**Four-track firefighting robot: product brief**

**Who needs it and why**
- Fire brigades that must put water on fires in tunnels, warehouses and plants too hot or unsafe for a crew.
- Two people carry it from the vehicle, couple a hose and drive it in by radio, with a live picture.
- Sold through dealers, who also service it: 200 a year.

**Water**
- 30 L/s at 10 bar, recoil 1,350 N; proof pressure 15 bar.
- Straight jet to fog, by remote control.
- Aim 15 to 60° above the floor and 25° to each side without driving. Low aims may use less pressure.
- Its own jet must not push it back on a wet floor (friction 0.45).
- Storz 65 hose coupling at the tail.

**Driving**
- 1.2 m/s on the flat; climbs a 150 mm step.
- Tows a filled hose with 390 N of drag.
- Stands on a 20° ramp with the power cut.
- Works for 1.1 hours at 600 W average; battery changed without tools.

**Size and mass**
- Stowed: 1,100 mm long and 500 mm high at most, coupling and nozzle included.
- Passes an 800 mm door opening.
- 75 kg dry at most.

**Environment and service**
- Embers, rubble, hose water and flame nearby; it wets itself down. Electric units to IP66 or better.
- An emergency stop within reach.
- Tracks tensioned and changed at the station with hand tools, hull closed.

**Maker**
- Own sheet-metal, welding, machining and paint shops; regular suppliers of castings, forgings, extrusions, plastic and rubber mouldings, gears, printed parts, electronics and finishing.

The designer's answer:

**What the brief loads onto the robot**

1. **Recoil against weight.** At 10 bar the jet leaves at √(2 × 10⁶/1,000) = 44.7 m/s, so 30 L/s pushes with about 1,350 N, or 135 N a bar. I expect a mass near 76.4 kg, or 749 N. Grip on a wet floor is then 0.45 × 749 = 337 N. No layout of this mass can stand a level jet at full pressure. The jet must be steep, so that recoil adds to the grip, or the pressure low.

2. **Hose and step.** Drag is 390 N. The step is 150 mm, which a low hull clears only if it can rise.

**Keeping the jet low and the belly free**

3. **Four swinging track arms.** Each track runs on its own arm, pivoted 97 mm above the floor at x = ±278. Folded inward, the arms leave the belly at 46 mm. Pointed down, they lift it by 190.6 + 72.5 − 97 = 166 mm, to 212 mm. Two long fixed tracks of this height would meet a 150 mm step above their 97 mm axles and could not climb it. A hull fixed with its belly at 150 mm would lift the monitor too. The tilt axis is 178 mm up, so at 27° the recoil line meets the floor at x = 191, ahead of the rear pivots. Raised by 104 mm, it would land at x = 395, behind them. Swinging arms at the front only would climb, but could not raise the tail to lower the aim.

4. **Arm length.** Front and rear tips pass each other with 30 mm between them at the nominal track setting, and 18 mm with both idlers fully out. Each arm can therefore turn endlessly.

**Two drives through one pivot**

5. **Track motor in the hull.** A motor in each arm would need cables through an endless pivot. Instead, a 250 W gearmotor drives a quill through the hollow swing tube to the sprocket. Four tracks pull 4 × 15 N·m/0.092 m = 652 N at rated torque, against 390 N of drag. At 150 rpm the 92 mm cord radius gives 1.44 m/s. Spring brakes hold 3.2 × 20 = 64 N·m at each sprocket.

6. **Worm drive for the swing.** A quarter of the weight at an arm's tip needs 187 N × 0.19 m = 36 N·m. Raising the tail alone takes an estimated 47, and outstretched arms under the jet 60, both to be tested. The 5 N·m motor gives 5 × 38 × 0.4 = 76 N·m through a 38-tooth wheel. The worm's 4.8° lead angle holds without a brake only while friction stays above tan 4.8° × cos 20° = 0.08. Its hold under shaking is to be tested; if it slips, the swing motor needs a brake. Two keys load the bronze hub with 76,000/(17.5 × 2 × 15 × 3) = 48 MPa.

7. **Track.** Flame-retardant chloroprene is cured round an endless aramid cord, because the running gear must not melt or feed a flame. Twenty-three inner lugs run in 15 sprocket gaps, and a guide ring closes the gaps so that steering cannot push the track off. Phenolic slides carry the straight runs. The idler slides 8 mm in to take a track, and a snail cam drives it out again, up to 6 mm past its nominal place. The cam's socket and lock nut face inward, and are open once the arm is swung out past the hull.

**A monitor that recoil cannot turn**

8. **Two ball joints in line.** Swivel elbows would stack two bends of 70 mm radius and raise the nozzle out of the hull. Two 96 mm balls, 96 mm apart, keep it in a trough in the nose. The jet's line passes through the pan axis and gives no moment about the tilt axis, so the drives face only weight and friction. At 10 bar the pins of one ball carry 6.7 kN; at friction 0.1 and 7 mm radius that is 4.7 N·m.

9. **Drives.** The 1,000 N tilt actuator has its shortest lever, 46 mm, at 70°, which leaves about 45 N·m. The nozzle's weight asks for roughly 15 at the lowest aim. A 17-tooth pinion and 83-tooth sector give 23 N·m for pan. Seal friction is to be tested.

10. **Nozzle.** The gap between barrel and baffle is 3.9 mm. It is tightest at its inner edge, at a mean radius of 31 mm: about 765 mm². At 44.7 m/s that passes 34.2 L/s before losses; with a stem 1 mm shorter, the gap would be 3.2 mm and pass only 28. For 30 L/s, losses may take 10 × (1 − (30/34.2)²) = 2.3 bar, nearly three times the 0.8 bar that the water's speed stands for in the 55 mm bore of the balls. A flow test has to set the stem's length that gives 30 L/s and no more, since recoil grows with the flow. A sliding sleeve shapes jet or fog.

11. **Aim tied to pressure.** A transmitter on the pipe lets the controller refuse aims that would slide the robot. At 10 bar and 53° the push is 812 N level and 1,078 N down; grip is 0.45 × (749 + 1,078) = 822 N. At 3.6 bar, 27° is allowed. Below 27° the nozzle would meet the hull's ledge, so the rear arms raise the tail by 17° and give 10° at up to 2.5 bar.

12. **Recoil into the hull.** The 70 × 4 mm pipe sits on two saddles, whose 15 mm cross members carry the load toward the walls. Its hoop stress at 15 bar is 1.5 × 31/4 = 12 MPa.

**Keeping fire and water out of the electrics**

13. **Open hull, sealed units.** The monitor needs an open trough, so sealing the hull is not practical. Motors, actuators, spray valve, battery, converter, radios, lamps and camera are rated IP66 or IP67; drivers, contactor and controller board sit in a gasketed box. The floor has eight drains, and a sloping chute carries embers forward. Two spray heads wash flanks and tracks.

14. **Supply.** A 48 V, 15 Ah pack holds 720 Wh and slides out at the tail behind two thumb screws. All loads at their limits take 66 A of its 80 A. The stop button opens the contactor; the brakes then hold, and the worms and lead screws should.

15. **Cables.** None crosses an arm pivot. The monitor's three hang in slack loops, and those under the trough run in fire sleeve.

**Making 200 a year**

- Hull and cover: 5052-H32 sheet, 3 mm for tub and deck, 2 mm for skins; laser-cut, folded, TIG-welded and powder-coated. Press tools do not suit 200 sets. Large blanks are brushed by hand before folding.
- Gearbox housings, arm plates, sprockets, yokes and nozzle: 6061-T6, laser-cut, milled or turned, then anodised.
- Swing tubes, quills and drive flanges: 42CrMo4, turned and nickel-plated.
- Ball sockets and pod seats: investment-cast A356, machined at their seats, faces and holes.
- Pods: rotationally moulded PA6.
- Tracks: 800 a year, compression moulded in two steps.
- Bought: motors, actuators, matched worm sets, bearings, seals, battery, converter, drivers, radios, camera, lamps, valve, spray heads and hose coupling.

**Assembly and service**

1. Weld and coat the hull; fit the lamp panel.
2. Build four pivot gearboxes on the bench, shim their worms and bolt them in.
3. Assemble pipe, monitor and drives; lower them in and add the coupling.
4. Fit arms, sprockets, tracks and covers; tension the tracks.
5. Fit battery tray, converter, electronics box, hoses, chute and spray heads.
6. Lower the finished cover over the monitor and screw it down.
7. Slide in the battery and test.

For a track change, the hub cap, arm cover, outer slide and guide ring come off; the hull stays shut.

**Check against the brief**

- Flow, 30 L/s at 10 bar: to be tested, about 34 L/s before losses.
- Jet to fog: to be tested.
- Proof pressure, 15 bar: to be tested.
- Elevation, 15 to 60°: met, 10 to 70°, but below 27° only with the tail raised.
- Side aim, 25°: met, 30° each way.
- Not pushed back: to be tested; the limits on aim hold the push close to the calculated grip: 10 N within it at 10 bar and 53°. At 8 bar the limit is 50°, where 694 N of push meets 0.45 × (749 + 827) = 709 N of grip; at 49° the push would be 5 N beyond it. The price is that full pressure is allowed only from 53° up, which costs reach; the buyer has to say whether aims up to 53° count as low. There is no anchor. With the power cut, the nozzle cannot lift as the pressure rises, so a pressure limiter for the hose line, not in the model yet, has to be worked out.
- Storz 65: met.
- Speed: met, 1.44 m/s.
- Step: 212 mm belly clearance; climbing to be tested.
- Hose drag: missed on a wet floor, where grip ends at 337 N. It needs friction of 390/749 = 0.52; the motors suffice. At 0.45 it would take 390/(0.45 × 9.81) = 88 kg, so a question to the buyer: may the hose be shorter on wet floors, with at most 300 N of drag? At 75 kg the grip is 0.45 × 736 = 331 N, a tenth more.
- Ramp: met. It needs 749 × sin 20° = 256 N; wet tracks grip with 0.45 × 749 × cos 20° = 317 N, and the brakes hold 2,780 N.
- 1.1 hours: to be tested. It takes 660 of the pack's 720 Wh, or 92%, so a worn or cold pack may fall short, and one of more than 15 Ah has to be found for its tray.
- Battery without tools: met.
- Length and height: met, 984 mm with the sleeve out and 433 mm at the lowest aim.
- Door: met, 692 mm wide.
- Carried by two: 38 kg each, on two handles. The cover's screws, from which the hull then hangs, have to be worked out and the lift tested.
- Mass: missed. I budgeted 67 kg, but the estimates add up to 76: hull and cover 17, gearboxes 10, drive motors 7, arms and sprockets 22, monitor 13, battery and electronics 7. At least 1.4 kg must come off, first from the arms and sprockets, whose strength has then to be worked out again, and the finished robot has to be weighed. The model below is not lightened yet; this, the pressure limiter, the check of the cover's screws, the larger battery, the flow test and the buyer's answers on hose drag and aim hold up its release. With the grip of 75 kg, the limit at 27° falls from 3.6 to 3.5 bar, and at 10 bar and 53° the 812 N of push meets only 0.45 × (736 + 1,078) = 816 N.
- IP66: to be tested. Most units are rated, but the electronics box is not yet proved. Embers, flame and wetting itself down: to be tested.
- Emergency stop: met, on the roof, 380 mm above the floor and 245 mm in from the side.
- Radio and picture: fitted, range to be tested.
- Track service: met, but swinging an arm out needs power, since the worm locks. The hull must then be set on blocks, since the track still bears on the floor, and the battery must come out before hands go near the track; the worm has to hold the arm without it.
- Volume: not shown yet. The processes above suit 200 a year, but shop hours and suppliers' capacity have to be worked out.

design.py (build123d, millimetres) builds the pieces and their assembly, and ends with product, the parts list, where each made piece names the folder of its shop programs. Its other words: bodies: what moves as one, the first standing still; joins: how the copies of a body hold; joints: a tree, each at 0 in the pose drawn; stops: copies that meet at the end of a range; loops: pins that close a linkage; couples: gears, screws, belts and cables; rolls: how it runs on the floor; cables: drawn only; order: each copy with the way it comes from, and how far; show: about six seconds of the product at work; along: threaded on before the wire is fixed; yearly: how many are made in a year; spec: the ratings, loads, sizes and flows of such a product; drives: what moves each axis; tools: tool points with their payload. Part 1 of 5:

FILE: design.py
"""Portable four-track firefighting robot: four swinging track arms under a double-ball water monitor.

x runs from nose to tail, the robot's left side is -y, and the floor is z = 0."""

from collections import namedtuple
from functools import cache
from math import acos, asin, atan2, cos, degrees, hypot, pi, radians, sin, sqrt, tan

from build123d import *


SIDES = (-1, 1)
X, Y, Z = Vector(1, 0, 0), Vector(0, 1, 0), Vector(0, 0, 1)
UP = (Align.CENTER, Align.CENTER, Align.MIN)
DOWN = (Align.CENTER, Align.CENTER, Align.MAX)

# ---------------------------------------------------------------- standards
G14, G212, M16_FINE = 13.16, 75.18, 16  # major diameters of G1/4, G2 1/2 and M16 x 1.5
PITCH = {3: 0.5, 4: 0.7, 5: 0.8, 6: 1, 8: 1.25, 10: 1.5, 12: 1.75, G14: 1.337, M16_FINE: 1.5, 19: 1, 22: 1.5, G212: 2.309}
CLEAR = {3: 3.4, 4: 4.5, 5: 5.5, 6: 6.6, 8: 9, 10: 11}
CAP_HEAD = {3: 5.5, 4: 7, 5: 8.5, 6: 10, 8: 13, 10: 16}  # ISO 4762
BUTTON_HEAD = {3: 5.7, 4: 7.6, 5: 9.5, 6: 10.5, 8: 14, 10: 17.5}  # ISO 7380
COLLAR_HEAD = {5: (11.8, 1), 8: (17.8, 1.5)}  # ISO 7380-2: diameter and height of the collar
DOG_POINT = {10: (7, 5)}  # ISO 4028: diameter and length
SUNK_HEAD = 2.24  # ISO 10642, times the thread
CLINCH = {4: (5.4, 7.9), 5: (6.4, 8.7)}  # hole and body of self-clinching nuts
RIVET_NUT = (7, 10, 9.8, 5.5)  # M5, as set: body, head, length and thread
CLIP_SCREW, CLIP_FOOT, CLIP_R = 10.5, 2.6, 3.7  # P-clip for 5 mm: from the cable to the screw, both legs, and the loop
DRILL_POINT = 140
LEAD_IN, REAM_STOCK, CHIP_ROOM = 0.5, 0.3, 1
MODULE, PRESSURE_ANGLE, BACKLASH = 2, 20, 0.2
SEAM = 0.25  # each of two folded facets stops this short of their weld seam

# ---------------------------------------------------------------- features that many pieces share
Bore = namedtuple("Bore", "at along d depth kind sink", defaults=("clear", 0))  # kind: clear, tapped, blind (tapped), reamed, seat (reamed and blind) or flat
Curve = namedtuple("Curve", "r z radius")  # a corner of a turned outline that is reached by an arc; + bulges to the right of the way


def polar(radius, angle):
    return radius * cos(radians(angle)), radius * sin(radians(angle))


def ring_of(radius, count, start=0):
    return [polar(radius, start + k * 360 / count) for k in range(count)]


def four(a, b):
    return [(i * a, j * b) for i in SIDES for j in SIDES]


def facing(at, way, x_dir=None):
    """A place whose z points along way."""
    return Plane(origin=at, x_dir=x_dir, z_dir=way).location


def sunk(at, along, size, depth):
    return Bore(at, along, CLEAR[size], depth, "clear", SUNK_HEAD * size)


def tap_drill(size):
    return round((size - PITCH[size]) * 10 + 0.01) / 10


def drilled_depth(bore):
    return bore.depth + 3 * PITCH[bore.d] if bore.kind == "blind" else bore.depth + 1.5 * (bore.kind == "seat")


def drill(bores):
    """Cuts holes in the piece that is being built."""
    tools = []
    for b in bores:
        r = b.d / 2
        wall = [(b.sink / 2, -0.01), (b.sink / 2, 0), (r, b.sink / 2 - r)] if b.sink else [(r, -0.01)]
        if b.kind in ("blind", "seat"):
            core, deep = (tap_drill(b.d) if b.kind == "blind" else b.d - REAM_STOCK) / 2, drilled_depth(b)
            floor = [(core, b.depth), (core, deep), (0, deep + core / tan(radians(DRILL_POINT / 2)))]
        else:
            floor = [(0, b.depth)]
        section = Face(Wire.make_polygon([(u, 0, v) for u, v in [(0, -0.01), *wall, (r, b.depth), *floor]]))
        tools.append(facing(b.at, b.along) * Solid.revolve(section, 360, Axis.Z))
    add(tools, mode=Mode.SUBTRACT)


def corners(outline):
    """A turned outline, counter-clockwise in (r, z), with its chamfers (r, z, size) worked out."""
    points = []
    for k, p in enumerate(outline):
        if isinstance(p, Curve) or len(p) == 2:
            points.append(p if isinstance(p, Curve) else Curve(*p, 0))
            continue
        for q in (outline[k - 1], outline[(k + 1) % len(outline)]):
            share = p[2] / hypot(q[0] - p[0], q[1] - p[1])
            points.append(Curve(p[0] + (q[0] - p[0]) * share, p[1] + (q[1] - p[1]) * share, 0))
    return points


def turned(outline):
    points = corners(outline)
    with BuildPart() as body:
        with BuildSketch(Plane.XZ):
            with BuildLine():
                for a, b in zip(points, points[1:] + points[:1]):
                    RadiusArc(a[:2], b[:2], -b.radius) if b.radius else Line(a[:2], b[:2])
            make_face()
        revolve(axis=Axis.Z)
    return body.part


def tube_outline(bore, outside, start, end, edge=LEAD_IN):
    inner = [(bore / 2, end, edge), (bore / 2, start, edge)] if bore else [(0, end), (0, start)]
    return [inner[1], (outside / 2, start, edge), (outside / 2, end, edge), inner[0]]


def rod(d, start, end, at=(0, 0, 0), way=Z, mode=Mode.ADD):
    """A cylinder from start to end, measured from at along way."""
    with Locations(facing(Vector(at) + Vector(way) * start, way)):
        Cylinder(d / 2, end - start, align=UP, mode=mode)


def block(x, y, z, radius=0, mode=Mode.ADD):
    """A box between two values on each axis, with its upright edges rounded."""
    with BuildSketch(Plane.XY.offset(z[0])) as plan:
        with Locations((sum(x) / 2, sum(y) / 2)):
            RectangleRounded(x[1] - x[0], y[1] - y[0], radius) if radius else Rectangle(x[1] - x[0], y[1] - y[0])
    extrude(plan.sketch, amount=z[1] - z[0], mode=mode)


def outline_of(points):
    """A face through points; a third number rounds that corner."""
    turn = sum(a[0] * b[1] - b[0] * a[1] for a, b in zip(points, points[1:] + points[:1]))
    with BuildSketch() as plan:
        Polygon(*[p[:2] for p in (points if turn > 0 else points[::-1])], align=None)
        for p in points:
            if len(p) == 3:
                fillet(plan.vertices().sort_by_distance((*p[:2], 0))[0], p[2])
    return plan.sketch


def teardrop(large, small, apart):
    lean = degrees(acos((large - small) / apart))
    tip = Vector(apart, 0)
    with BuildSketch() as plan:
        with BuildLine():
            ThreePointArc(polar(large, lean), (-large, 0), polar(large, -lean))
            Line(polar(large, -lean), tip + polar(small, -lean))
            ThreePointArc(tip + polar(small, -lean), tip + (small, 0), tip + polar(small, lean))
            Line(tip + polar(small, lean), polar(large, lean))
        make_face()
    return plan.sketch


def folded(facets, out, thickness):
    """Sheet, bent at a radius of its thickness. facets: corners on one face of the sheet, which is thick toward out at the first;
    each later facet is bent from the first one that shares an edge with it, and other shared edges are seams."""
    facets = [[Vector(p) for p in facet] for facet in facets]
    edges = lambda facet: list(zip(facet, facet[1:] + facet[:1]))
    winding = lambda facet: sum((a.cross(b) for a, b in edges(facet)), Vector()).normalized()
    same = lambda e, f: min((e[0] - f[0]).length + (e[1] - f[1]).length, (e[0] - f[1]).length + (e[1] - f[0]).length) < 1e-6
    if winding(facets[0]).dot(out) < 0:
        facets[0].reverse()
    setback, bends = {}, []
    for k in range(1, len(facets)):
        shared = [(j, i, e) for j in range(k) for i, e in enumerate(edges(facets[j])) if any(same(e, f) for f in edges(facets[k]))]
        if any(same(shared[0][2], f) and (shared[0][2][0] - f[0]).length < 1e-6 for f in edges(facets[k])):
            facets[k].reverse()
        for j, i, e in shared:
            own = next(n for n, f in enumerate(edges(facets[k])) if same(e, f))
            setback[j, i] = setback[k, own] = SEAM
            if j == shared[0][0]:
                angle = atan2(winding(facets[j]).cross(winding(facets[k])).dot((e[1] - e[0]).normalized()), winding(facets[j]).dot(winding(facets[k])))
                radius = thickness if angle > 0 else 2 * thickness
                setback[j, i] = setback[k, own] = radius * tan(abs(angle) / 2)
                bends.append((j, i, k, own, angle, radius))
    flats = []
    for k, facet in enumerate(facets):
        ways = [(b - a).normalized() for a, b in edges(facet)]
        slant = [ways[i - 1].cross(ways[i]).dot(winding(facet)) for i in range(len(facet))]
        flats.append([p + (ways[i] * setback.get((k, (i - 1) % len(facet)), 0) - ways[i - 1] * setback.get((k, i), 0)) / slant[i] for i, p in enumerate(facet)])
    with BuildPart() as sheet:
        for facet, flat in zip(facets, flats):
            extrude(Face(Wire.make_polygon(flat)), amount=thickness, dir=winding(facet))
        for j, i, k, own, angle, radius in bends:
            (a, b), (c, d), normal = edges(flats[j])[i], edges(flats[k])[own], winding(facets[j])
            way = (b - a).normalized()
            relief = [thickness * (setback.get((j, n % len(facets[j])), 0) > SEAM or setback.get((k, m % len(facets[k])), 0) > SEAM) for n, m in ((i - 1, own + 1), (i + 1, own - 1))]
            start = a + way * (max(0, (d - a).dot(way)) + relief[0])
            end = b + way * (min(0, (c - b).dot(way)) - relief[1])
            section = Face(Wire.make_polygon([start, end, end + normal * thickness, start + normal * thickness]))
            revolve(section, Axis(start - normal * (radius if angle > 0 else -radius), way if angle > 0 else -way), degrees(abs(angle)))
    return sheet.part


def tooth_flank(teeth, pitch_radius, backlash=BACKLASH):
    """Half the angle that an involute tooth takes up, at each radius."""
    base = pitch_radius * cos(radians(PRESSURE_ANGLE))
    involute = lambda r: tan(acos(base / r)) - acos(base / r)
    return lambda r: degrees(pi / 2 / teeth - backlash / 4 / pitch_radius + involute(pitch_radius) - involute(max(r, base)))


def gear_outline(teeth, pitch_radius):
    """Involute teeth, one of them on +x."""
    tip, root, half = pitch_radius + MODULE, pitch_radius - 1.25 * MODULE, tooth_flank(teeth, pitch_radius)
    foot = root + 0.3 * MODULE
    middle, blend = (foot + tip) / 2, degrees(0.2 * MODULE / root)
    tooth = [Edge.make_three_point_arc(*[polar(r, s * half(r)) for r in (foot, middle, tip)]) for s in SIDES]
    tooth += [Edge.make_line(polar(foot, s * half(foot)), polar(root, s * (half(foot) + blend))) for s in SIDES]
    tooth += [Edge.make_line(polar(tip, -half(tip)), polar(tip, half(tip))), Edge.make_line(polar(root, half(foot) + blend), polar(root, 360 / teeth - half(foot) - blend))]
    return Face(Wire([edge.rotate(Axis.Z, k * 360 / teeth) for k in range(teeth) for edge in tooth]))


def thread(size, start, end, male=False):
    return {"male": male, "d": size, "pitch": PITCH[size], "from": list(start), "to": list(end)}


def threads_of(bores):
    return [thread(b.d, Vector(b.at), Vector(b.at) + Vector(b.along) * b.depth) for b in bores if b.kind in ("tapped", "blind")]


# ---------------------------------------------------------------- standard parts
@cache
def make_screw(standard, size, length):
    r, tip = size / 2, 0.1 * size
    shank = [(0, -length), (r - tip, -length), (r, tip - length)]
    if standard == "ISO10642":
        top, head = 0, [(r, r - SUNK_HEAD * r), (SUNK_HEAD * r, 0)]
    elif standard == "ISO7380":
        top, rim = 0.55 * size, BUTTON_HEAD[size] / 2
        head = [(r, 0), (rim, 0), (rim, 0.15 * top), Curve(0.4 * rim, top, 0.9 * rim)]
    elif standard == "ISO7380-2":
        top, rim, (collar, high) = 0.55 * size, BUTTON_HEAD[size] / 2, COLLAR_HEAD[size]
        head = [(r, 0), (collar / 2, 0), (collar / 2, high), (0.9 * rim, high), Curve(0.4 * rim, top, 0.9 * rim)]
    elif standard == "ISO4026":
        top, head = 0, [(r, 0)]
    elif standard == "ISO4028":
        top, head, point, shoulder = 0, [(r, 0)], DOG_POINT[size][0] / 2 - 0.02, DOG_POINT[size][1] - length
        shank = [(0, -length), (point, -length), (point, shoulder), (r, shoulder + tip)]
    else:
        top, head = size, [(r, 0), (CAP_HEAD[size] / 2, 0), (CAP_HEAD[size] / 2, size, tip)]
    with BuildPart() as screw:
        add(turned([*shank, *head, (0, top)]))
        with BuildSketch(Plane.XY.offset(top)):
            RegularPolygon({"ISO4762": 0.46, "ISO4026": 0.28, "ISO4028": 0.28}.get(standard, 0.34) * size, 6)
        extrude(amount=-0.35 * size, mode=Mode.SUBTRACT)
    return screw.part


@cache
def make_ring(bore, outside, width):
    with BuildPart() as ring:
        rod(outside, 0, width)
        if bore:
            rod(bore, 0, width, mode=Mode.SUBTRACT)
    return ring.part


@cache
def make_nut(size, flats, height):
    with BuildPart() as nut:
        with BuildSketch():
            RegularPolygon(flats / 2, 6, major_radius=False)
            Circle(size / 2, mode=Mode.SUBTRACT)
        extrude(amount=height)
    return nut.part


@cache
def make_clinch_nut(size):
    shank, body = (d / 2 for d in CLINCH[size])
    return turned([(size / 2, -0.9), (shank, -0.9), (shank, 0), (body, 0), (body, 2), (size / 2, 2)])


@cache
def make_rivet_nut(wall):
    """As set: its neck has folded to a collar behind the wall."""
    body, head, length, neck = RIVET_NUT[0] / 2, RIVET_NUT[1] / 2, RIVET_NUT[2], RIVET_NUT[3] - RIVET_NUT[2]
    return turned([(2.5, -length), (body, -length, 0.4), (body, neck), (1.35 * body, neck, 0.4), (1.35 * body, -wall), (body, -wall), (body, 0), (head, 0), (head, 1), (2.8, 1), (2.8, neck), (2.5, neck)])


LOCK_NUT = {4: (7, 3.2, 5), 5: (8, 4.7, 6.2)}  # ISO 10511: flats, and the heights of hexagon and collar


@cache
def make_lock_nut(size):
    flats, hexagon, top = LOCK_NUT[size]
    with BuildPart() as nut:
        add(make_nut(size, flats, hexagon))
        add(turned([(size / 2, hexagon), (flats / 2 - 0.25, hexagon), (flats / 2 - 0.25, top, 0.5), (size / 2, top)]))
    return nut.part


@cache
def make_grommet(hole, bore, panel):
    """Six barbed fingers under a flange."""
    r = hole / 2
    with BuildPart() as grommet:
        add(turned([(bore / 2, -panel - 3), (r - 0.2, -panel - 3), (r + 0.4, -panel - 0.5), (r + 0.4, -panel), (r, -panel), (r, 0), (r + 2, 0), (r + 2, 1.5, 0.5), (bore / 2, 1.5, 0.5)]))
        with PolarLocations(r, 6):
            Box(4, 2, panel + 3, align=DOWN, mode=Mode.SUBTRACT)
    return grommet.part


@cache
def make_cable_clip():
    """Drawn closed; its cable runs along y."""
    with BuildPart() as clip:
        rod(2 * CLIP_R, -5, 5, (0, 0, CLIP_R), Y)
        block((0, CLIP_SCREW + 5), (-5, 5), (0, CLIP_FOOT))
        rod(5, -5, 5, (0, 0, CLIP_R), Y, Mode.SUBTRACT)
        drill([Bore((CLIP_SCREW, 0, 0), Z, 4.4, CLIP_FOOT)])
    return clip.part


@cache
def make_rivet(d, grip):
    """As set, with a round head at each end."""
    rim, high = 0.875 * d, 0.6 * d
    return turned([(0, -grip - high), (0.1, -grip - high), Curve(rim, -grip, 0.94 * d), (d / 2, -grip), (d / 2, 0), (rim, 0), Curve(0.1, high, 0.94 * d), (0, high)])


@cache
def make_dowel(d, length):
    return turned(tube_outline(0, d, 0, length))


@cache
def make_o_ring(bore, cord):
    with BuildPart() as ring:
        Torus((bore + cord) / 2, cord / 2)
    return ring.part


class Bearing(namedtuple("Bearing", "bore outside width")):
    journal = property(lambda self: self.bore + 0.01)  # k5
    seat = property(lambda self: self.outside - 0.02)  # N7


class WheelBearing(Bearing):
    """Its outer ring turns under the load and is pressed into the wheel; the inner ring stands, and slides on between a shoulder and a circlip."""
    journal = property(lambda self: self.bore - 0.02)  # g6


B6002, B7002, B6906, B6907 = Bearing(15, 32, 9), Bearing(15, 32, 9), WheelBearing(30, 47, 9), Bearing(35, 55, 10)


@cache
def make_inner_ring(bearing):
    return turned(tube_outline(bearing.bore, bearing.bore + 0.32 * (bearing.outside - bearing.bore), 0, bearing.width, 0.3))


@cache
def make_outer_ring(bearing):
    """With the balls and both seals."""
    inner, lip, outer = (bearing.bore / 2 + share * (bearing.outside - bearing.bore) / 2 for share in (0.33, 0.68, 1))
    w = bearing.width
    return turned([(inner, 0.4), (lip, 0.4), (lip, 0), (outer, 0, 0.3), (outer, w, 0.3), (lip, w), (lip, w - 0.4), (inner, w - 0.4)])


CIRCLIP = {8: (7.6, 0.8, 1.5), 15: (14.3, 1, 2.2), 30: (28.6, 1.5, 3.5), 35: (33, 1.5, 3.9)}  # DIN 471: groove, thickness, breadth


@cache
def make_circlip(shaft):
    groove, thickness, breadth = CIRCLIP[shaft]
    with BuildPart() as clip:
        with BuildSketch():
            Circle(groove / 2 + breadth)
            Circle(groove / 2, mode=Mode.SUBTRACT)
            Rectangle(breadth, groove, align=(Align.CENTER, Align.MAX), mode=Mode.SUBTRACT)
        extrude(amount=thickness)
    return clip.part


def circlip_groove(bearing, start):
    """Part of a bearing journal's outline, going up."""
    floor, end = CIRCLIP[bearing.bore][0] / 2, start + CIRCLIP[bearing.bore][1] + 0.1
    return [(bearing.journal / 2, start), (floor, start), (floor, end), (bearing.journal / 2, end)]


# ---------------------------------------------------------------- hull
PLATE, SKIN = 3, 2  # sheet of the hull and of the cover
NOSE_X, TAIL_X, HULL_Y = -372, 368, 270  # outer faces
COVER_Y = HULL_Y + 1  # the cover drops over the hull with this play
BELLY_Z, LEDGE_Z, DECK_Z, ROOF_Z = 46, 196, 247, 348
FLOOR_Z, WALL_Y, UNDER_DECK = BELLY_Z + PLATE, HULL_Y - PLATE, DECK_Z - PLATE
GLACIS_FOOT_X, GLACIS_ANGLE = -343, 39
LEDGE = 30
RAIL_X, RAIL_Y = 215, 208  # the flange that the deck lies on
PIVOT_X, PIVOT_Z, IDLER_REACH, TIP_R = 278, 97, 189, 72.5
PIVOT_SPIGOT = 68
WALL_SCREWS = [(s * 43, y) for s in SIDES for y in (83, -35)]  # about each pivot
MEMBER_X, MEMBER_W, MEMBER_H, MEMBER_Y = (-40, 190), 50, 15, WALL_Y - 4  # cross members take the recoil out to the walls
MEMBER_TOP = FLOOR_Z + MEMBER_H
SADDLE_SCREW_Y, SADDLE_HOLE = 32, 10
DECK_SCREW = (-201, 222)
GUSSET_X, GUSSET = DECK_SCREW[0] + 14, (55, 45)  # the robot hangs from these screws when it is carried
SKIRT_Z, SKIRT_SCREW_Z, SKIRT_SCREW_Y = 212, 224, (-230, -80, 80, 230)
NOSE_HOLE = (222, 68, 7)  # y, z, diameter
DRAINS, DRAIN = four(330, 110) + four(110, 110), (60, 10)  # they shed 100 L/min before the water reaches a motor
SPRAY_Z, BOSS_SPIGOT = 174, 18
HANDLE_Y, HANDLE_D, HANDLE_Z, HANDLE_SLOPE, HANDLE_BEND = 246, 25, 308, 48, 45
HANDLE_FOOT_X, HANDLE_END_X, HANDLE_POST_X = -160, 156, 101
HANDLE_SCREW_X = (HANDLE_FOOT_X + 6, HANDLE_POST_X)
PANEL_Z, LAMP_Y, LAMP_D, CAMERA_D = 121, 47, 27, 24
PANEL_SCREWS = [(s * y, z) for s in SIDES for y, z in ((22, 18), (22, -14))]
INLET_CIRCLE = 92
# the battery slides out at the tail, and is charged away from the robot
BATTERY_X, BATTERY_Y, BATTERY_Z, BATTERY_PLAY = (86, 366), (-202, -62), (137, 207), 0.5
BATTERY_MID = sum(BATTERY_Y) / 2
HATCH_SCREWS = [(y + s * 12, 180) for y, s in zip(BATTERY_Y, SIDES)]
TRAY_SCREWS = [(BATTERY_MID + s * 30, BATTERY_Z[0] - 19) for s in SIDES]

# the monitor's waterway fixes where the pipe leaves the hull
TILT_AT, ELEVATION, BALLS_APART = Vector(-158, 0, 178), 31, 96
INLET_ANGLE, UNION_END, ELBOW_R, PIPE_D, PIPE_WALL = 45, 74, 70, 70, 4
PIPE_X = TILT_AT.X + UNION_END * cos(radians(INLET_ANGLE)) + ELBOW_R * sin(radians(INLET_ANGLE))
PIPE_Z = TILT_AT.Z - UNION_END * sin(radians(INLET_ANGLE)) - ELBOW_R * (1 - cos(radians(INLET_ANGLE)))
INLET_SCREWS = ring_of(INLET_CIRCLE / 2, 4, 45)


def glacis_x(z):
    """The inner face of the glacis at that height."""
    return GLACIS_FOOT_X + (z - LEDGE_Z) / tan(radians(GLACIS_ANGLE))


@cache
def make_tub():
    front, rear, rail_z = NOSE_X + PLATE, TAIL_X - PLATE, UNDER_DECK - PLATE
    relief = [(RAIL_X + 4, UNDER_DECK), (RAIL_X + 4, rail_z - 10), (RAIL_X, rail_z - 10), (RAIL_X, rail_z)]
    side = [(front, FLOOR_Z), (rear, FLOOR_Z), (rear, UNDER_DECK), *relief, *[(-x, z) for x, z in relief[::-1]],
            (glacis_x(UNDER_DECK) + 1, UNDER_DECK), (GLACIS_FOOT_X + 1, LEDGE_Z), (front, LEDGE_Z)]
    floor = [(front, -WALL_Y, FLOOR_Z), (rear, -WALL_Y, FLOOR_Z), (rear, WALL_Y, FLOOR_Z), (front, WALL_Y, FLOOR_Z)]
    walls = [[(x, s * WALL_Y, z) for x, z in side] for s in SIDES]
    rails = [[(-RAIL_X, s * WALL_Y, rail_z), (RAIL_X, s * WALL_Y, rail_z), (RAIL_X, s * RAIL_Y, rail_z), (-RAIL_X, s * RAIL_Y, rail_z)] for s in SIDES]
    with BuildPart() as tub:
        add(folded([floor, *walls, *rails], -Z, PLATE))
        with BuildSketch(Plane.XY.offset(BELLY_Z)):
            with Locations(*DRAINS):
                SlotOverall(*DRAIN, rotation=90)
        extrude(amount=PLATE, mode=Mode.SUBTRACT)
        holes = []
        for s in SIDES:
            through_wall = lambda x, z, d: Bore((x, s * HULL_Y, z), -s * Y, d, PLATE)
            holes += [through_wall(e * PIVOT_X, PIVOT_Z, PIVOT_SPIGOT + 0.3) for e in SIDES] + [through_wall(0, SPRAY_Z, BOSS_SPIGOT + 0.2)]
            holes += [through_wall(e * PIVOT_X + x, PIVOT_Z + z, CLEAR[8]) for e in SIDES for x, z in WALL_SCREWS]
            holes += [Bore((x, s * SADDLE_SCREW_Y, BELLY_Z), Z, SADDLE_HOLE, PLATE) for x in MEMBER_X]
            holes += [Bore((x, s * HANDLE_Y, rail_z), Z, BUTTON_HEAD[8] + 1, PLATE) for x in HANDLE_SCREW_X]
            holes += [Bore((DECK_SCREW[0], s * DECK_SCREW[1], rail_z), Z, CLINCH[5][0], PLATE)]
        drill(holes)
    return tub.part


@cache
def make_nose_plate():
    """Flat, seen from behind: x is the robot's y, y its height."""
    with BuildPart() as plate:
        with BuildSketch():
            add(outline_of([(-HULL_Y, BELLY_Z, 2), (HULL_Y, BELLY_Z, 2), (HULL_Y, LEDGE_Z), (-HULL_Y, LEDGE_Z)]))
            for d, places in ((NOSE_HOLE[2], [(s * NOSE_HOLE[0], NOSE_HOLE[1]) for s in SIDES]), (LAMP_D + 1, [(s * LAMP_Y, PANEL_Z) for s in SIDES]),
                              (CAMERA_D + 1, [(0, PANEL_Z)]), (CLEAR[4], [(y, PANEL_Z + z) for y, z in PANEL_SCREWS])):
                with Locations(*places):
                    Circle(d / 2, mode=Mode.SUBTRACT)
        extrude(amount=PLATE)
    return plate.part


@cache
def make_tail_plate():
    with BuildPart() as plate:
        with BuildSketch():
            add(outline_of([(-HULL_Y, BELLY_Z, 2), (HULL_Y, BELLY_Z, 2), (HULL_Y, UNDER_DECK - 4), (-HULL_Y, UNDER_DECK - 4)]))
            for d, places in ((G212 + 1, [(0, PIPE_Z)]), (CLEAR[8], [(y, PIPE_Z + z) for y, z in INLET_SCREWS]), (CLEAR[5], TRAY_SCREWS),
                              (CLINCH[5][0], [(y, SKIRT_SCREW_Z) for y in SKIRT_SCREW_Y] + HATCH_SCREWS)):
                with Locations(*places):
                    Circle(d / 2, mode=Mode.SUBTRACT)
            with Locations((BATTERY_MID, sum(BATTERY_Z) / 2)):
                RectangleRounded(*[high - low + 4 * BATTERY_PLAY for low, high in (BATTERY_Y, BATTERY_Z)], 4, mode=Mode.SUBTRACT)
        extrude(amount=PLATE)
    return plate.part


@cache
def make_ledge():
    with BuildPart() as angle:
        with BuildSketch(Plane.XY.offset(-WALL_Y)):
            Polygon((0, 0), (LEDGE, 0), (LEDGE, PLATE), (PLATE, PLATE), (PLATE, LEDGE), (0, LEDGE), align=None)
        extrude(amount=2 * WALL_Y)
    return angle.part


@cache
def make_rail_gusset():
    """Flat: x runs inward from the wall, y down from the rail."""
    with BuildPart() as gusset:
        extrude(outline_of([(5, 0), (GUSSET[0], 0), (GUSSET[0], 6), (6, GUSSET[1]), (0, GUSSET[1]), (0, 5)]), amount=PLATE)
    return gusset.part


LEG_Y = [BATTERY_MID + s * 55 for s in SIDES]  # the converter stands here on the front member, and the battery's tray on the rear one
MOUNT_Y = (60, 176)  # rubber mounts of the electronics box
MEMBER_HOLES = [Bore((0, y, MEMBER_H), -Z, d, MEMBER_H, kind) for d, kind, places in (
    (SADDLE_HOLE, "clear", (-SADDLE_SCREW_Y, SADDLE_SCREW_Y)), (4, "tapped", (*LEG_Y, *MOUNT_Y))) for y in places]


@cache
def make_cross_member():
    with BuildPart() as bar:
        Box(MEMBER_W, 2 * MEMBER_Y, MEMBER_H, align=UP)
        drill(MEMBER_HOLES)
    return bar.part


# ---------------------------------------------------------------- cover: its corners lie on the inner face of the skin
UNDER_ROOF, SHOULDER_Z = ROOF_Z - SKIN, 314
ROOF_FRONT = glacis_x(UNDER_ROOF)
BROW_Y, BROW_X = 166, -243  # where the brow facet stands on the deck
LEVELS = (UNDER_ROOF, SHOULDER_Z, DECK_Z)
CHEEK_Y, BACK_X = (145, 181, 196), (165, 203, 217)  # at the three levels
TAIL_Y, TAIL_LONG = (76, 107, 120), 63
TROUGH_FOOT_Y, TROUGH_KNEE_Z, TROUGH_Y, SLOT_X, SLOT_Y, LIP = 84, 232, 107, (-68, 98), 50, 14
FLANK_TAB = (200, 70, 160)  # half length at its top and at its bottom, and its lowest height
FLANK_SLOT = 15  # open downward behind the spray head, so that the cover lifts off past it
LIP_END = 6  # the lip runs out toward the slot, where a stub is left for the press brake
RATING_PLATE, RATING_AT, RIVET = (76, 64, 1), (-15, 95), 2.5
RATING_RIVETS = four(*[side / 2 - 5 for side in RATING_PLATE[:2]])
STOP_AT, STOP_HOLE = (110, -101), 22.5
SWITCH_AT, SWITCH_HOLE = (335, -20), 19.2  # the main switch
ANTENNA_AT = (237, 139)
POD_AT = (306, 214.5)
POD_SCREWS = [(-8, s * 27) for s in SIDES]
POD_CABLE = 20


def mirrored(half):
    return half + [(x, -y, *z) for x, y, *z in half[::-1]]


@cache
def make_hood():
    on_glacis = lambda y, z: (glacis_x(z), y, z)
    roof = mirrored([(x, y, UNDER_ROOF) for x, y in ((SLOT_X[1], SLOT_Y), (SLOT_X[0], SLOT_Y), (ROOF_FRONT, TROUGH_Y), (ROOF_FRONT, CHEEK_Y[0]),
                                                    (BACK_X[0] - SKIN, CHEEK_Y[0]), (BACK_X[0], CHEEK_Y[0] - SKIN), (BACK_X[0], TAIL_Y[0]), (BACK_X[0] + TAIL_LONG, TAIL_Y[0]))])
    wing = [(TROUGH_Y, UNDER_ROOF), (TROUGH_Y, TROUGH_KNEE_Z), (TROUGH_FOOT_Y, LEDGE_Z), (COVER_Y, LEDGE_Z), (COVER_Y, DECK_Z - SKIN), (BROW_Y + 0.4, DECK_Z - SKIN), (CHEEK_Y[0], UNDER_ROOF)]
    wings = [[on_glacis(s * y, z) for y, z in wing] for s in SIDES]
    tail = [(x + TAIL_LONG, y, z) for x, y, z in zip(BACK_X, TAIL_Y, LEVELS)]
    lips = [[(ROOF_FRONT, s * TROUGH_Y, UNDER_ROOF), (SLOT_X[0], s * SLOT_Y, UNDER_ROOF), (SLOT_X[0], s * SLOT_Y, UNDER_ROOF - LIP_END), (ROOF_FRONT, s * TROUGH_Y, UNDER_ROOF - LIP)] for s in SIDES]
    with BuildPart() as hood:
        add(folded([roof, *wings, mirrored(tail[:2]), mirrored(tail[1:]), *lips], Z, SKIN))
        drill([Bore((*STOP_AT, ROOF_Z), -Z, STOP_HOLE, SKIN)] + [Bore((RATING_AT[0] + x, RATING_AT[1] + y, ROOF_Z), -Z, RIVET + 0.1, SKIN) for x, y in RATING_RIVETS])
    return hood.part


@cache
def make_cheek(side):
    top, foot, heel = Vector(ROOF_FRONT, CHEEK_Y[0], UNDER_ROOF), Vector(glacis_x(DECK_Z), BROW_Y, DECK_Z), Vector(BROW_X, CHEEK_Y[2], DECK_Z)
    knee = Plane(origin=foot, z_dir=(heel - foot).cross(top - foot)).intersect(Axis((0, CHEEK_Y[1], SHOULDER_Z), X))
    back = [Vector(p) for p in zip(BACK_X, CHEEK_Y, LEVELS)]
    inner = [Vector(p) for p in zip(BACK_X, TAIL_Y, LEVELS)]
    facets = [[top, knee, back[1], back[0]], [knee, heel, back[2], back[1]], [top, foot, heel, knee],
              [back[0], back[1], inner[1], inner[0]], [back[1], back[2], inner[2], inner[1]]]
    with BuildPart() as cheek:
        add(folded(facets, Z, SKIN))
        if side < 0:
            mirror(about=Plane.XZ, mode=Mode.REPLACE)
    return cheek.part


@cache
def make_tail_side(side):
    front = [(x + clear, y, z) for x, y, z, clear in zip(BACK_X, TAIL_Y, LEVELS, (3.3, 3.3, 2.3))]
    rear = [(x + TAIL_LONG, y, z) for x, y, z in zip(BACK_X, TAIL_Y, LEVELS)]
    with BuildPart() as panel:
        add(folded([[front[k], front[k + 1], rear[k + 1], rear[k]] for k in (0, 1)], Z, SKIN))
        if side < 0:
            mirror(about=Plane.XZ, mode=Mode.REPLACE)
    return panel.part


@cache
def make_deck():
    front, land = glacis_x(DECK_Z - SKIN), 7
    plan = mirrored([(BACK_X[2] + TAIL_LONG - land, TAIL_Y[2] - land), (BACK_X[2] - land, TAIL_Y[2] - land), (BACK_X[2] - land, CHEEK_Y[2] - land), (BROW_X + 3, CHEEK_Y[2] - land),
                     (front + 14, BROW_Y + 0.5), (front, BROW_Y + 0.5), (front, COVER_Y), (TAIL_X, COVER_Y)])
    skirt = mirrored([(TAIL_X, COVER_Y, UNDER_DECK), (TAIL_X, COVER_Y, SKIRT_Z)])
    with BuildPart() as deck:
        add(folded([[(x, y, UNDER_DECK) for x, y in plan], skirt], Z, PLATE))
        holes = [(*DECK_SCREW, CLEAR[5]), (*ANTENNA_AT, 10.3), (POD_AT[0] + POD_SCREWS[0][0], POD_AT[1], POD_CABLE), *[(x, HANDLE_Y, CLEAR[8]) for x in HANDLE_SCREW_X],
                 *[(POD_AT[0] + x, POD_AT[1] + y, CLEAR[5]) for x, y in POD_SCREWS]]
        drill([Bore((x, s * y, DECK_Z), -Z, d, PLATE) for x, y, d in holes for s in SIDES] + [Bore((*SWITCH_AT, DECK_Z), -Z, SWITCH_HOLE, PLATE)]
              + [Bore((TAIL_X, y, SKIRT_SCREW_Z), X, CLEAR[6], PLATE) for y in SKIRT_SCREW_Y])
    return deck.part


@cache
def make_flank():
    """Flat: y is the height."""
    proud, (top, bottom, low) = SKIN / sin(radians(GLACIS_ANGLE)), FLANK_TAB
    with BuildPart() as flank:
        with BuildSketch():
            add(outline_of([(GLACIS_FOOT_X - proud, LEDGE_Z), (-top, LEDGE_Z), (-bottom, low), (bottom, low), (top, LEDGE_Z),
                            (TAIL_X + PLATE, LEDGE_Z), (TAIL_X + PLATE, DECK_Z), (glacis_x(DECK_Z) - proud, DECK_Z)]))
            with Locations((0, low)):
                SlotCenterToCenter(2 * (SPRAY_Z - low), FLANK_SLOT, rotation=90, mode=Mode.SUBTRACT)
        extrude(amount=SKIN)
    return flank.part


@cache
def make_rating_plate():
    with BuildPart() as plate:
        with BuildSketch():
            RectangleRounded(*RATING_PLATE[:2], 2)
            with Locations(*RATING_RIVETS):
                Circle(RIVET / 2 + 0.05, mode=Mode.SUBTRACT)
        extrude(amount=RATING_PLATE[2])
    return plate.part


HANDLE_RISE = HANDLE_Z - DECK_Z
HANDLE_KNEE_X = HANDLE_FOOT_X + HANDLE_RISE / tan(radians(HANDLE_SLOPE))
HANDLE_EXCESS = 16  # of the bent bar below the deck, milled off
HANDLE_START = Vector(HANDLE_FOOT_X, 0, 0) - Vector(cos(radians(HANDLE_SLOPE)), 0, sin(radians(HANDLE_SLOPE))) * HANDLE_EXCESS
HANDLE_HOLES = [Bore((HANDLE_SCREW_X[0], 0, 0), Z, 8, 11, "blind")]
HANDLE_POST_HOLES = [Bore((0, 0, 0), Z, 8, 14, "blind")]
HANDLE_POST_H = HANDLE_RISE - 5


@cache
def make_handle():
    """Stands on z = 0."""
    with BuildPart() as handle:
        with BuildLine() as path:
            FilletPolyline(HANDLE_START, (HANDLE_KNEE_X, 0, HANDLE_RISE), (HANDLE_END_X, 0, HANDLE_RISE), radius=HANDLE_BEND)
        with BuildSketch(Plane(origin=path.line @ 0, z_dir=path.line % 0)):
            Circle(HANDLE_D / 2)
        sweep()
        chamfer(handle.faces().sort_by(Axis.X)[-1].edges(), 2)
        split(bisect_by=Plane.XY)
        drill(HANDLE_HOLES)
    return handle.part


@cache
def make_handle_post():
    with BuildPart() as post:
        rod(HANDLE_D, 0, HANDLE_POST_H)
        rod(HANDLE_D, -HANDLE_D, HANDLE_D, (0, 0, HANDLE_RISE), X, Mode.SUBTRACT)
        drill(HANDLE_POST_HOLES)
    return post.part


POD_HALF, POD_BULGE, POD_W, POD_Z, POD_WALL, POD_EDGE = 66, 18, 97, (40, 129), 3, 4  # heights from the deck
SEAT_H, SEAT_FOOT, SEAT_TOP, SEAT_W, PLINTH_W, HEEL_Z = 30, (-59, 57), (-47, 30), 77, 71, 11
SEAT_BEVEL, SEAT_END, SEAT_BLEND = 4, 53, 1  # its front corners, the upright that cuts its rear slope short, and the blends inside
POD_PINS, POD_PIN, PIN_BOSS = [(-61.5, s * 27) for s in SIDES], (10, 32), (17, 12)
RADIO, RADIO_SCREWS = (56, 36, 70), [(POD_SCREWS[0][0] + s * 20, 0) for s in SIDES]


def pod_outline(inset):
    low, high, half, nose = POD_Z[0] + inset, POD_Z[1] - inset, POD_HALF - inset / 2, POD_HALF + POD_BULGE - inset
    with BuildSketch(Plane.XZ) as side:
        with BuildLine():
            for s in SIDES:
                ThreePointArc((s * half, low), (s * nose, (low + high) / 2), (s * half, high))
            Line((-half, low), (half, low))
            Line((-half, high), (half, high))
        make_face()
        fillet(side.vertices(), 8 - inset)
    return side.sketch


SEAT_SLOPE = (SEAT_FOOT[1] - SEAT_TOP[1]) / SEAT_H
PLINTH = [(-70, POD_Z[0] + 14), (-70, SEAT_H), (SEAT_TOP[1] + 1, SEAT_H), (SEAT_TOP[1] + 1 + (SEAT_H - HEEL_Z) * SEAT_SLOPE, HEEL_Z), (75, POD_Z[0] + 2), (75, POD_Z[0] + 14)]
POD_WINDOW = (RADIO[0] + 4, RADIO[1] + 4, 4.5)
POD_HOLES = [Bore((x, y, SEAT_H), Z, d, POD_WALL + 1, "flat") for d, places in ((RIVET_NUT[0], POD_SCREWS), (POD_PIN[0] + 0.4, POD_PINS)) for x, y in places]


def pod_body(inset):
    with BuildPart() as body:
        extrude(pod_outline(inset), amount=POD_W / 2 - inset, both=True)
        fillet(body.faces().filter_by(Plane.XZ).edges(), POD_EDGE - inset)
        with BuildSketch(Plane.XZ) as plinth:
            add(outline_of(PLINTH))
            if inset:
                offset(amount=-inset)
        extrude(amount=PLINTH_W / 2 - inset, both=True)
        if inset:  # the wall rounds off over the plinth's shoulders
            extrude(plinth.sketch & pod_outline(0.7 * inset), amount=PLINTH_W / 2 - 0.7 * inset, both=True)
    return body.part


@cache
def make_pod():
    with BuildPart() as pod:
        add(pod_body(0))
        add(pod_body(POD_WALL), mode=Mode.SUBTRACT)
        with BuildSketch(Plane.XY.offset(SEAT_H)):
            with Locations((POD_SCREWS[0][0], 0)):
                RectangleRounded(*POD_WINDOW)
        extrude(amount=POD_WALL + 1, mode=Mode.SUBTRACT)
        drill(POD_HOLES)
    return pod.part


def seat_body(wall):
    """Its sides lean in by 1 mm."""
    sections = []
    for z in (0, SEAT_H - wall):
        front, rear = (foot + (top - foot) * z / SEAT_H for foot, top in zip(SEAT_FOOT, SEAT_TOP))
        half, bevel = SEAT_W / 2 - z / SEAT_H - wall, SEAT_BEVEL - 0.6 * wall
        sections.append(Pos(0, 0, z) * outline_of(mirrored([(front + 1.1 * wall, half - bevel), (front + 1.1 * wall + bevel, half), (rear - 1.3 * wall, half)])))
    with BuildPart() as body:
        loft(sections)
        split(bisect_by=Plane.YZ.offset(SEAT_END - wall), keep=Keep.BOTTOM)
        if wall:
            fillet(body.edges() - body.faces().sort_by(Axis.Z)[0].edges(), SEAT_BLEND)
    return body.part


# The seat is the radio's heat sink: faced at top and foot and bedded in heat paste, it passes 7 W to the deck with a rise of 16 K
SEAT_RECESSES = [Bore((x, y, SEAT_H), -Z, RIVET_NUT[1] + 0.5, 1, "flat") for x, y in POD_SCREWS]
SEAT_RADIO_HOLES = [Bore((x, y, SEAT_H), -Z, CLEAR[4], POD_WALL) for x, y in RADIO_SCREWS]
SEAT_SCREW_HOLES = [Bore((x, y, SEAT_H), -Z, CLEAR[5], SEAT_H) for x, y in POD_SCREWS]
SEAT_BOSS_R = 5.5
SEAT_PIN_HOLES = [Bore((x, y, 0), Z, POD_PIN[0], PIN_BOSS[1], "reamed") for x, y in POD_PINS]


@cache
def seat_casting():
    under = SEAT_H - POD_WALL
    with BuildPart() as seat:
        add(seat_body(0))
        with Locations(*POD_PINS):
            Cone(PIN_BOSS[0] / 2, PIN_BOSS[0] / 2 - 0.4, PIN_BOSS[1], align=UP)
        add(seat_body(POD_WALL), mode=Mode.SUBTRACT)
        with Locations(*POD_SCREWS):
            add(turned([(0, 0), (SEAT_BOSS_R, 0), (SEAT_BOSS_R, under - SEAT_BLEND), Curve(SEAT_BOSS_R + SEAT_BLEND, under, -SEAT_BLEND), (0, under)]))
        drill([Bore((POD_SCREWS[0][0], 0, SEAT_H), -Z, POD_CABLE, POD_WALL)])
    return seat.part


@cache
def make_pod_seat():
    with BuildPart() as seat:
        add(seat_casting())
        drill(SEAT_RADIO_HOLES + SEAT_SCREW_HOLES + SEAT_PIN_HOLES + SEAT_RECESSES)
    return seat.part


PANEL_BASE, PANEL_H, PANEL_EDGE = 3, 11, 1
PANEL_PLAN = mirrored([(30, 64, 3), (0, 71, 40), (-29, 54, 3)])  # x is the height, y across
PANEL_BOSS = mirrored([(30, 64, 3), (20, 66, 2), (20, 31, 3.5), (-14, 27, 6), (-29, 54, 2)])
PANEL_BEVEL = (-13, 25)  # where the chin starts to slope, and its angle
PANEL_HOLES = ([Bore((0, s * LAMP_Y, 0), Z, LAMP_D, PANEL_H, "reamed") for s in SIDES] + [Bore((0, 0, 0), Z, CAMERA_D, PANEL_H, "reamed")]
               + [Bore((z, y, 0), Z, 4, 6.2, "blind") for y, z in PANEL_SCREWS])


@cache
def make_lamp_panel():
    with BuildPart() as panel:
        extrude(outline_of(PANEL_BOSS), amount=PANEL_H)
        chamfer(panel.faces().sort_by(Axis.Z)[-1].edges(), PANEL_EDGE)
        extrude(outline_of(PANEL_PLAN), amount=PANEL_BASE)
        split(bisect_by=Plane(origin=(PANEL_BEVEL[0], 0, PANEL_H), z_dir=(sin(radians(PANEL_BEVEL[1])), 0, -cos(radians(PANEL_BEVEL[1])))))
        drill(PANEL_HOLES)
    return panel.part


# ---------------------------------------------------------------- pivot gearbox: z points outward from the inner face of the hull, y up
HOUSING_X, HOUSING_Y, HOUSING_DEEP, EAR_TOP, EAR_W, EAR_DEEP = 53, (-45, 75), 50, 93, 20, 22
WHEEL_TEETH, WORM_D, WORM_Z, WHEEL_W = 38, 24, -25, 18  # a matched worm set, running in 30 g of synthetic gear grease
LEAD_ANGLE = degrees(asin(MODULE / WORM_D))
WORM_LEAD = pi * MODULE / cos(radians(LEAD_ANGLE))
WHEEL_R = MODULE * WHEEL_TEETH / 2 / cos(radians(LEAD_ANGLE))
WORM_Y = WHEEL_R + WORM_D / 2 + 0.1
CAVITY, CAVITY_FLOOR = 83, -14.5
SEAL = Bearing(38, 50, 7)
PIVOT_BEARING_Z = (-14, -50)
LID_T, LID_SPIGOT_H, LID_BOSS = 8, 6, 62
LID_SCREWS = [(s * x, y) for s in SIDES for x, y in ((44, 20), (37, -37))]
GEARHEAD_Z, GEARHEAD_PILOT, GEARHEAD_FLANGE, GEARHEAD_SCREWS = -HOUSING_DEEP - LID_T, 40, 60, ring_of(35, 4, 45)
WORM_COVER, WORM_COVER_T, COVER_SCREWS = 48, 5, four(19, 19)
SWING_PILOT, SWING_SCREWS = 25, ring_of(17.5, 4)
HOUSING_HOLES = ([Bore((x, y, 0), -Z, 8, 15, "blind") for x, y in WALL_SCREWS] + [Bore((x, y, -HOUSING_DEEP), Z, 5, 10, "blind") for x, y in LID_SCREWS]
                 + [Bore((s * HOUSING_X, WORM_Y + y, WORM_Z + z), -s * X, 4, 8.5, "blind") for s in SIDES for y, z in COVER_SCREWS])
HOUSING_PLAN = [(s * x, y, r) for s in SIDES for x, y, r in [(HOUSING_X, HOUSING_Y[0], 8), (HOUSING_X, EAR_TOP, 8), (HOUSING_X - EAR_W, EAR_TOP, 6), (HOUSING_X - EAR_W, HOUSING_Y[1], 10.5)][::s]]


@cache
def make_pivot_housing():
    with BuildPart() as housing:
        extrude(outline_of(HOUSING_PLAN), amount=-HOUSING_DEEP)
        block((-HOUSING_X, HOUSING_X), (HOUSING_Y[1], EAR_TOP), (-HOUSING_DEEP, -EAR_DEEP), mode=Mode.SUBTRACT)
        rod(PIVOT_SPIGOT, 0, PLATE)
        drill([Bore((0, 0, -HOUSING_DEEP), Z, CAVITY, HOUSING_DEEP + CAVITY_FLOOR, sink=CAVITY + 2 * LEAD_IN),
               Bore((0, 0, CAVITY_FLOOR), Z, B6907.seat, PIVOT_BEARING_Z[0] + B6907.width - CAVITY_FLOOR, sink=B6907.seat + 2 * LEAD_IN),
               Bore((0, 0, PLATE), -Z, SEAL.outside, SEAL.width, sink=SEAL.outside + 2 * LEAD_IN),
               *[Bore((s * HOUSING_X, WORM_Y, WORM_Z), -s * X, B7002.seat, HOUSING_X + 1, sink=B7002.seat + 2 * LEAD_IN) for s in SIDES], *HOUSING_HOLES])
    return housing.part


LID_PLAN = (2 * HOUSING_X, -2 * HOUSING_Y[0], 8)
LID_BORES = ((B6907.seat, PIVOT_BEARING_Z[1]), (SEAL.outside, GEARHEAD_Z + 4), (GEARHEAD_PILOT, GEARHEAD_Z))  # diameter and floor
LID_TOP = PIVOT_BEARING_Z[1] + B6907.width
LID_HOLES = ([Bore((x, y, -HOUSING_DEEP), -Z, CLEAR[5], LID_T) for x, y in LID_SCREWS]
             + [Bore((x, y, GEARHEAD_Z), Z, 5, LID_T + LID_SPIGOT_H, "tapped") for x, y in GEARHEAD_SCREWS])


@cache
def make_pivot_lid():
    with BuildPart() as lid:
        with BuildSketch(Plane.XY.offset(GEARHEAD_Z)):
            RectangleRounded(*LID_PLAN)
        extrude(amount=LID_T)
        add(turned([(0, -HOUSING_DEEP), (CAVITY / 2 - 0.02, -HOUSING_DEEP), (CAVITY / 2 - 0.02, LID_SPIGOT_H - HOUSING_DEEP, LEAD_IN), (LID_BOSS / 2, LID_SPIGOT_H - HOUSING_DEEP), (LID_BOSS / 2, LID_TOP), (0, LID_TOP)]))
        drill([Bore((0, 0, LID_TOP), -Z, d, LID_TOP - floor, sink=(d == B6907.seat) * (d + 2 * LEAD_IN)) for d, floor in LID_BORES] + LID_HOLES)
    return lid.part


WORM_COVER_HOLES = [sunk((x, y, 0), Z, 4, WORM_COVER_T) for x, y in SWING_SCREWS] + [Bore((x, y, 0), Z, CLEAR[4], WORM_COVER_T) for x, y in COVER_SCREWS]
WORM_COVER_SEAT = Bore((0, 0, 0), Z, SWING_PILOT, WORM_COVER_T, "reamed")


@cache
def make_worm_cover():
    with BuildPart() as cover:
        with BuildSketch():
            RectangleRounded(WORM_COVER, WORM_COVER, 4)
        extrude(amount=WORM_COVER_T)
        drill([WORM_COVER_SEAT, *WORM_COVER_HOLES])
    return cover.part


WORM_SHIM = Bearing(22, 31.8, 0.5)  # DIN 988, under each cover: the packs are picked from 0.2 to 0.8, in steps of 0.05 for the pair, until the worm floats 0.05 at most
WORM_HALF, WORM_NECK, WORM_JOURNAL = 18, 18.4, HOUSING_X - WORM_SHIM.width - B7002.width
SWING_SHAFT, SWING_KEY, SWING_KEY_L = (8, 20), 3, 12
WORM_SOCKET = Bore((0, 0, HOUSING_X), -Z, SWING_SHAFT[0], 16, "seat")
WORM_SLOT_END, MAGNET = HOUSING_X - 14, (10, 4)  # the carrier of the magnet keeps it off the steel
WORM_ROOT = WORM_D / 2 - 1.25 * MODULE
WORM_GAP = WORM_LEAD / 2 + BACKLASH / 2 - 2 * 1.25 * MODULE * tan(radians(PRESSURE_ANGLE))  # width of the groove at its root
WORM_SIDE = [(WORM_D / 2 + MODULE, WORM_HALF, 1), (WORM_NECK / 2, WORM_HALF), (WORM_NECK / 2, WORM_JOURNAL), (B7002.journal / 2, WORM_JOURNAL), (B7002.journal / 2, HOUSING_X, LEAD_IN), (0, HOUSING_X)]
WORM = [(r, -z, *edge) for r, z, *edge in WORM_SIDE[::-1]] + WORM_SIDE

@cache
def make_worm():
    """Single start, right hand; its groove crosses +x at z = 0."""
    rise = 3 * MODULE * tan(radians(PRESSURE_ANGLE))
    with BuildPart() as groove:
        with BuildSketch(Plane.XZ):
            Polygon((WORM_ROOT, -WORM_GAP / 2), (WORM_ROOT + 3 * MODULE, -WORM_GAP / 2 - rise), (WORM_ROOT + 3 * MODULE, WORM_GAP / 2 + rise), (WORM_ROOT, WORM_GAP / 2), align=None)
        sweep(path=Edge.make_helix(WORM_LEAD, WORM_LEAD, WORM_D / 2), is_frenet=True)
    with BuildPart() as worm:
        add(turned(WORM))
        for turn in range(-4, 4):
            with Locations((0, 0, turn * WORM_LEAD)):
                add(groove.part, mode=Mode.SUBTRACT)
        drill([WORM_SOCKET, Bore((0, 0, -HOUSING_X), Z, *MAGNET, "flat")])
        extrude(keyseat(SWING_KEY, WORM_SLOT_END, HOUSING_X + SWING_KEY), amount=B7002.bore, mode=Mode.SUBTRACT)
    return worm.part


def keyseat(width, start, end, radius=0):
    """A round-ended slot along z, on the plane x = radius."""
    with BuildSketch(Plane.YZ.offset(radius)) as slot:
        with Locations((0, (start + end) / 2)):
            SlotOverall(end - start, width, rotation=90)
    return slot.sketch


WHEEL_HUB, WHEEL_BORE = 48, B6907.journal + 0.03  # it slides on over the inner bearing's journal
WHEEL_KEY, KEY_SEAT, KEYWAY_TOP = (10, 8, 25), 5, 20.8  # DIN 6885
KEY_ROLLS, KEY_Z = (0, 180), (LID_TOP + PIVOT_BEARING_Z[0]) / 2
WHEEL_ENDS = (LID_TOP - WORM_Z, PIVOT_BEARING_Z[0] - WORM_Z)
WHEEL_RIM, WHEEL_THROAT, WHEEL_PLAY, TIP_RELIEF = WHEEL_R + 1.3 * MODULE, WORM_Y - WHEEL_R - MODULE, 0.25, 0.6  # the throat's radius is taken about the worm's axis
THROAT_HALF = sqrt(WHEEL_THROAT**2 - (WORM_Y - WHEEL_RIM) ** 2)
WHEEL = [(WHEEL_BORE / 2, WHEEL_ENDS[0], LEAD_IN), (WHEEL_HUB / 2, WHEEL_ENDS[0], 1), (WHEEL_HUB / 2, -WHEEL_W / 2), (WHEEL_RIM, -WHEEL_W / 2, 2 * MODULE), (WHEEL_RIM, -THROAT_HALF),
         Curve(WHEEL_RIM, THROAT_HALF, -WHEEL_THROAT), (WHEEL_RIM, WHEEL_W / 2, 2 * MODULE), (WHEEL_HUB / 2, WHEEL_W / 2), (WHEEL_HUB / 2, WHEEL_ENDS[1], 1), (WHEEL_BORE / 2, WHEEL_ENDS[1], LEAD_IN)]


@cache
def make_worm_wheel():
    """Throated: each gap follows the worm's helix, so that the flanks bear along a line. A tooth lies on +x."""
    pitch, half = 360 / WHEEL_TEETH, tooth_flank(WHEEL_TEETH, WHEEL_R, 2 * WHEEL_PLAY)
    levels = ((WHEEL_R - 1.25 * MODULE, 0), (WHEEL_R, 0), (WHEEL_R + 2 * MODULE, TIP_RELIEF))
    flanks = [[polar(r, s * (pitch / 2 - half(r) + degrees(relief / r))) for r, relief in levels] for s in SIDES]
    with BuildSketch() as section:
        with BuildLine():
            for flank in flanks:
                ThreePointArc(*flank)
            for k in (0, -1):
                Line(flanks[0][k], flanks[1][k])
        make_face()
    about_worm = facing((WORM_Y, 0, 0), Y, -X)
    quarter_back = about_worm * Pos(0, 0, -WORM_LEAD / 4) * Rot(0, 0, -90)
    with BuildPart() as gap:
        sweep(quarter_back * about_worm.inverse() * section.face(), path=quarter_back * Edge.make_helix(WORM_LEAD, WORM_LEAD / 2, WORM_D / 2), is_frenet=True)
    with BuildPart() as wheel:
        add(turned(WHEEL))
        with PolarLocations(0, WHEEL_TEETH, pitch / 2):
            add(gap.part, mode=Mode.SUBTRACT)
        block((-KEYWAY_TOP, KEYWAY_TOP), (-WHEEL_KEY[0] / 2, WHEEL_KEY[0] / 2), WHEEL_ENDS, mode=Mode.SUBTRACT)
    return wheel.part


@cache
def make_wheel_key():
    with BuildPart() as key:
        extrude(keyseat(WHEEL_KEY[0], -WHEEL_KEY[2] / 2, WHEEL_KEY[2] / 2), amount=WHEEL_KEY[1])
    return key.part


ARM_Z, ARM_T, TUBE_BORE, TUBE_FLANGE, TUBE_FLANGE_Z, TUBE_START, TUBE_END = 12, 8, 21, 66, 4, -54, 64.5
QUILL_SEAL = Bearing(17, 23, 3)  # shuts the tube's outer end round the quill
SPROCKET_BEARING_Z = (24, 52)
ARM_SCREWS = ring_of(26, 6, 30)
PIVOT_CLIP_Z, SPROCKET_CLIP_Z = PIVOT_BEARING_Z[1] - CIRCLIP[35][1], SPROCKET_BEARING_Z[1] + B6906.width
SEAL_Z = PLATE - SEAL.width
SWING_TUBE = [(TUBE_BORE / 2, TUBE_START, LEAD_IN), (B6907.journal / 2, TUBE_START, LEAD_IN), *circlip_groove(B6907, PIVOT_CLIP_Z - 0.1), (B6907.journal / 2, SEAL_Z), (SEAL.bore / 2, SEAL_Z, LEAD_IN),
              (SEAL.bore / 2, TUBE_FLANGE_Z), (TUBE_FLANGE / 2, TUBE_FLANGE_Z, LEAD_IN), (TUBE_FLANGE / 2, ARM_Z, LEAD_IN), (B6907.bore / 2, ARM_Z), (B6907.bore / 2, SPROCKET_BEARING_Z[0], LEAD_IN),
              (B6906.journal / 2, SPROCKET_BEARING_Z[0]), *circlip_groove(B6906, SPROCKET_CLIP_Z), (B6906.journal / 2, TUBE_END, LEAD_IN), (QUILL_SEAL.outside / 2, TUBE_END, 0.3),
              (QUILL_SEAL.outside / 2, TUBE_END - QUILL_SEAL.width), (TUBE_BORE / 2, TUBE_END - QUILL_SEAL.width)]
TUBE_HOLES = [Bore((x, y, ARM_Z), -Z, 6, ARM_Z - TUBE_FLANGE_Z, "tapped") for x, y in ARM_SCREWS]
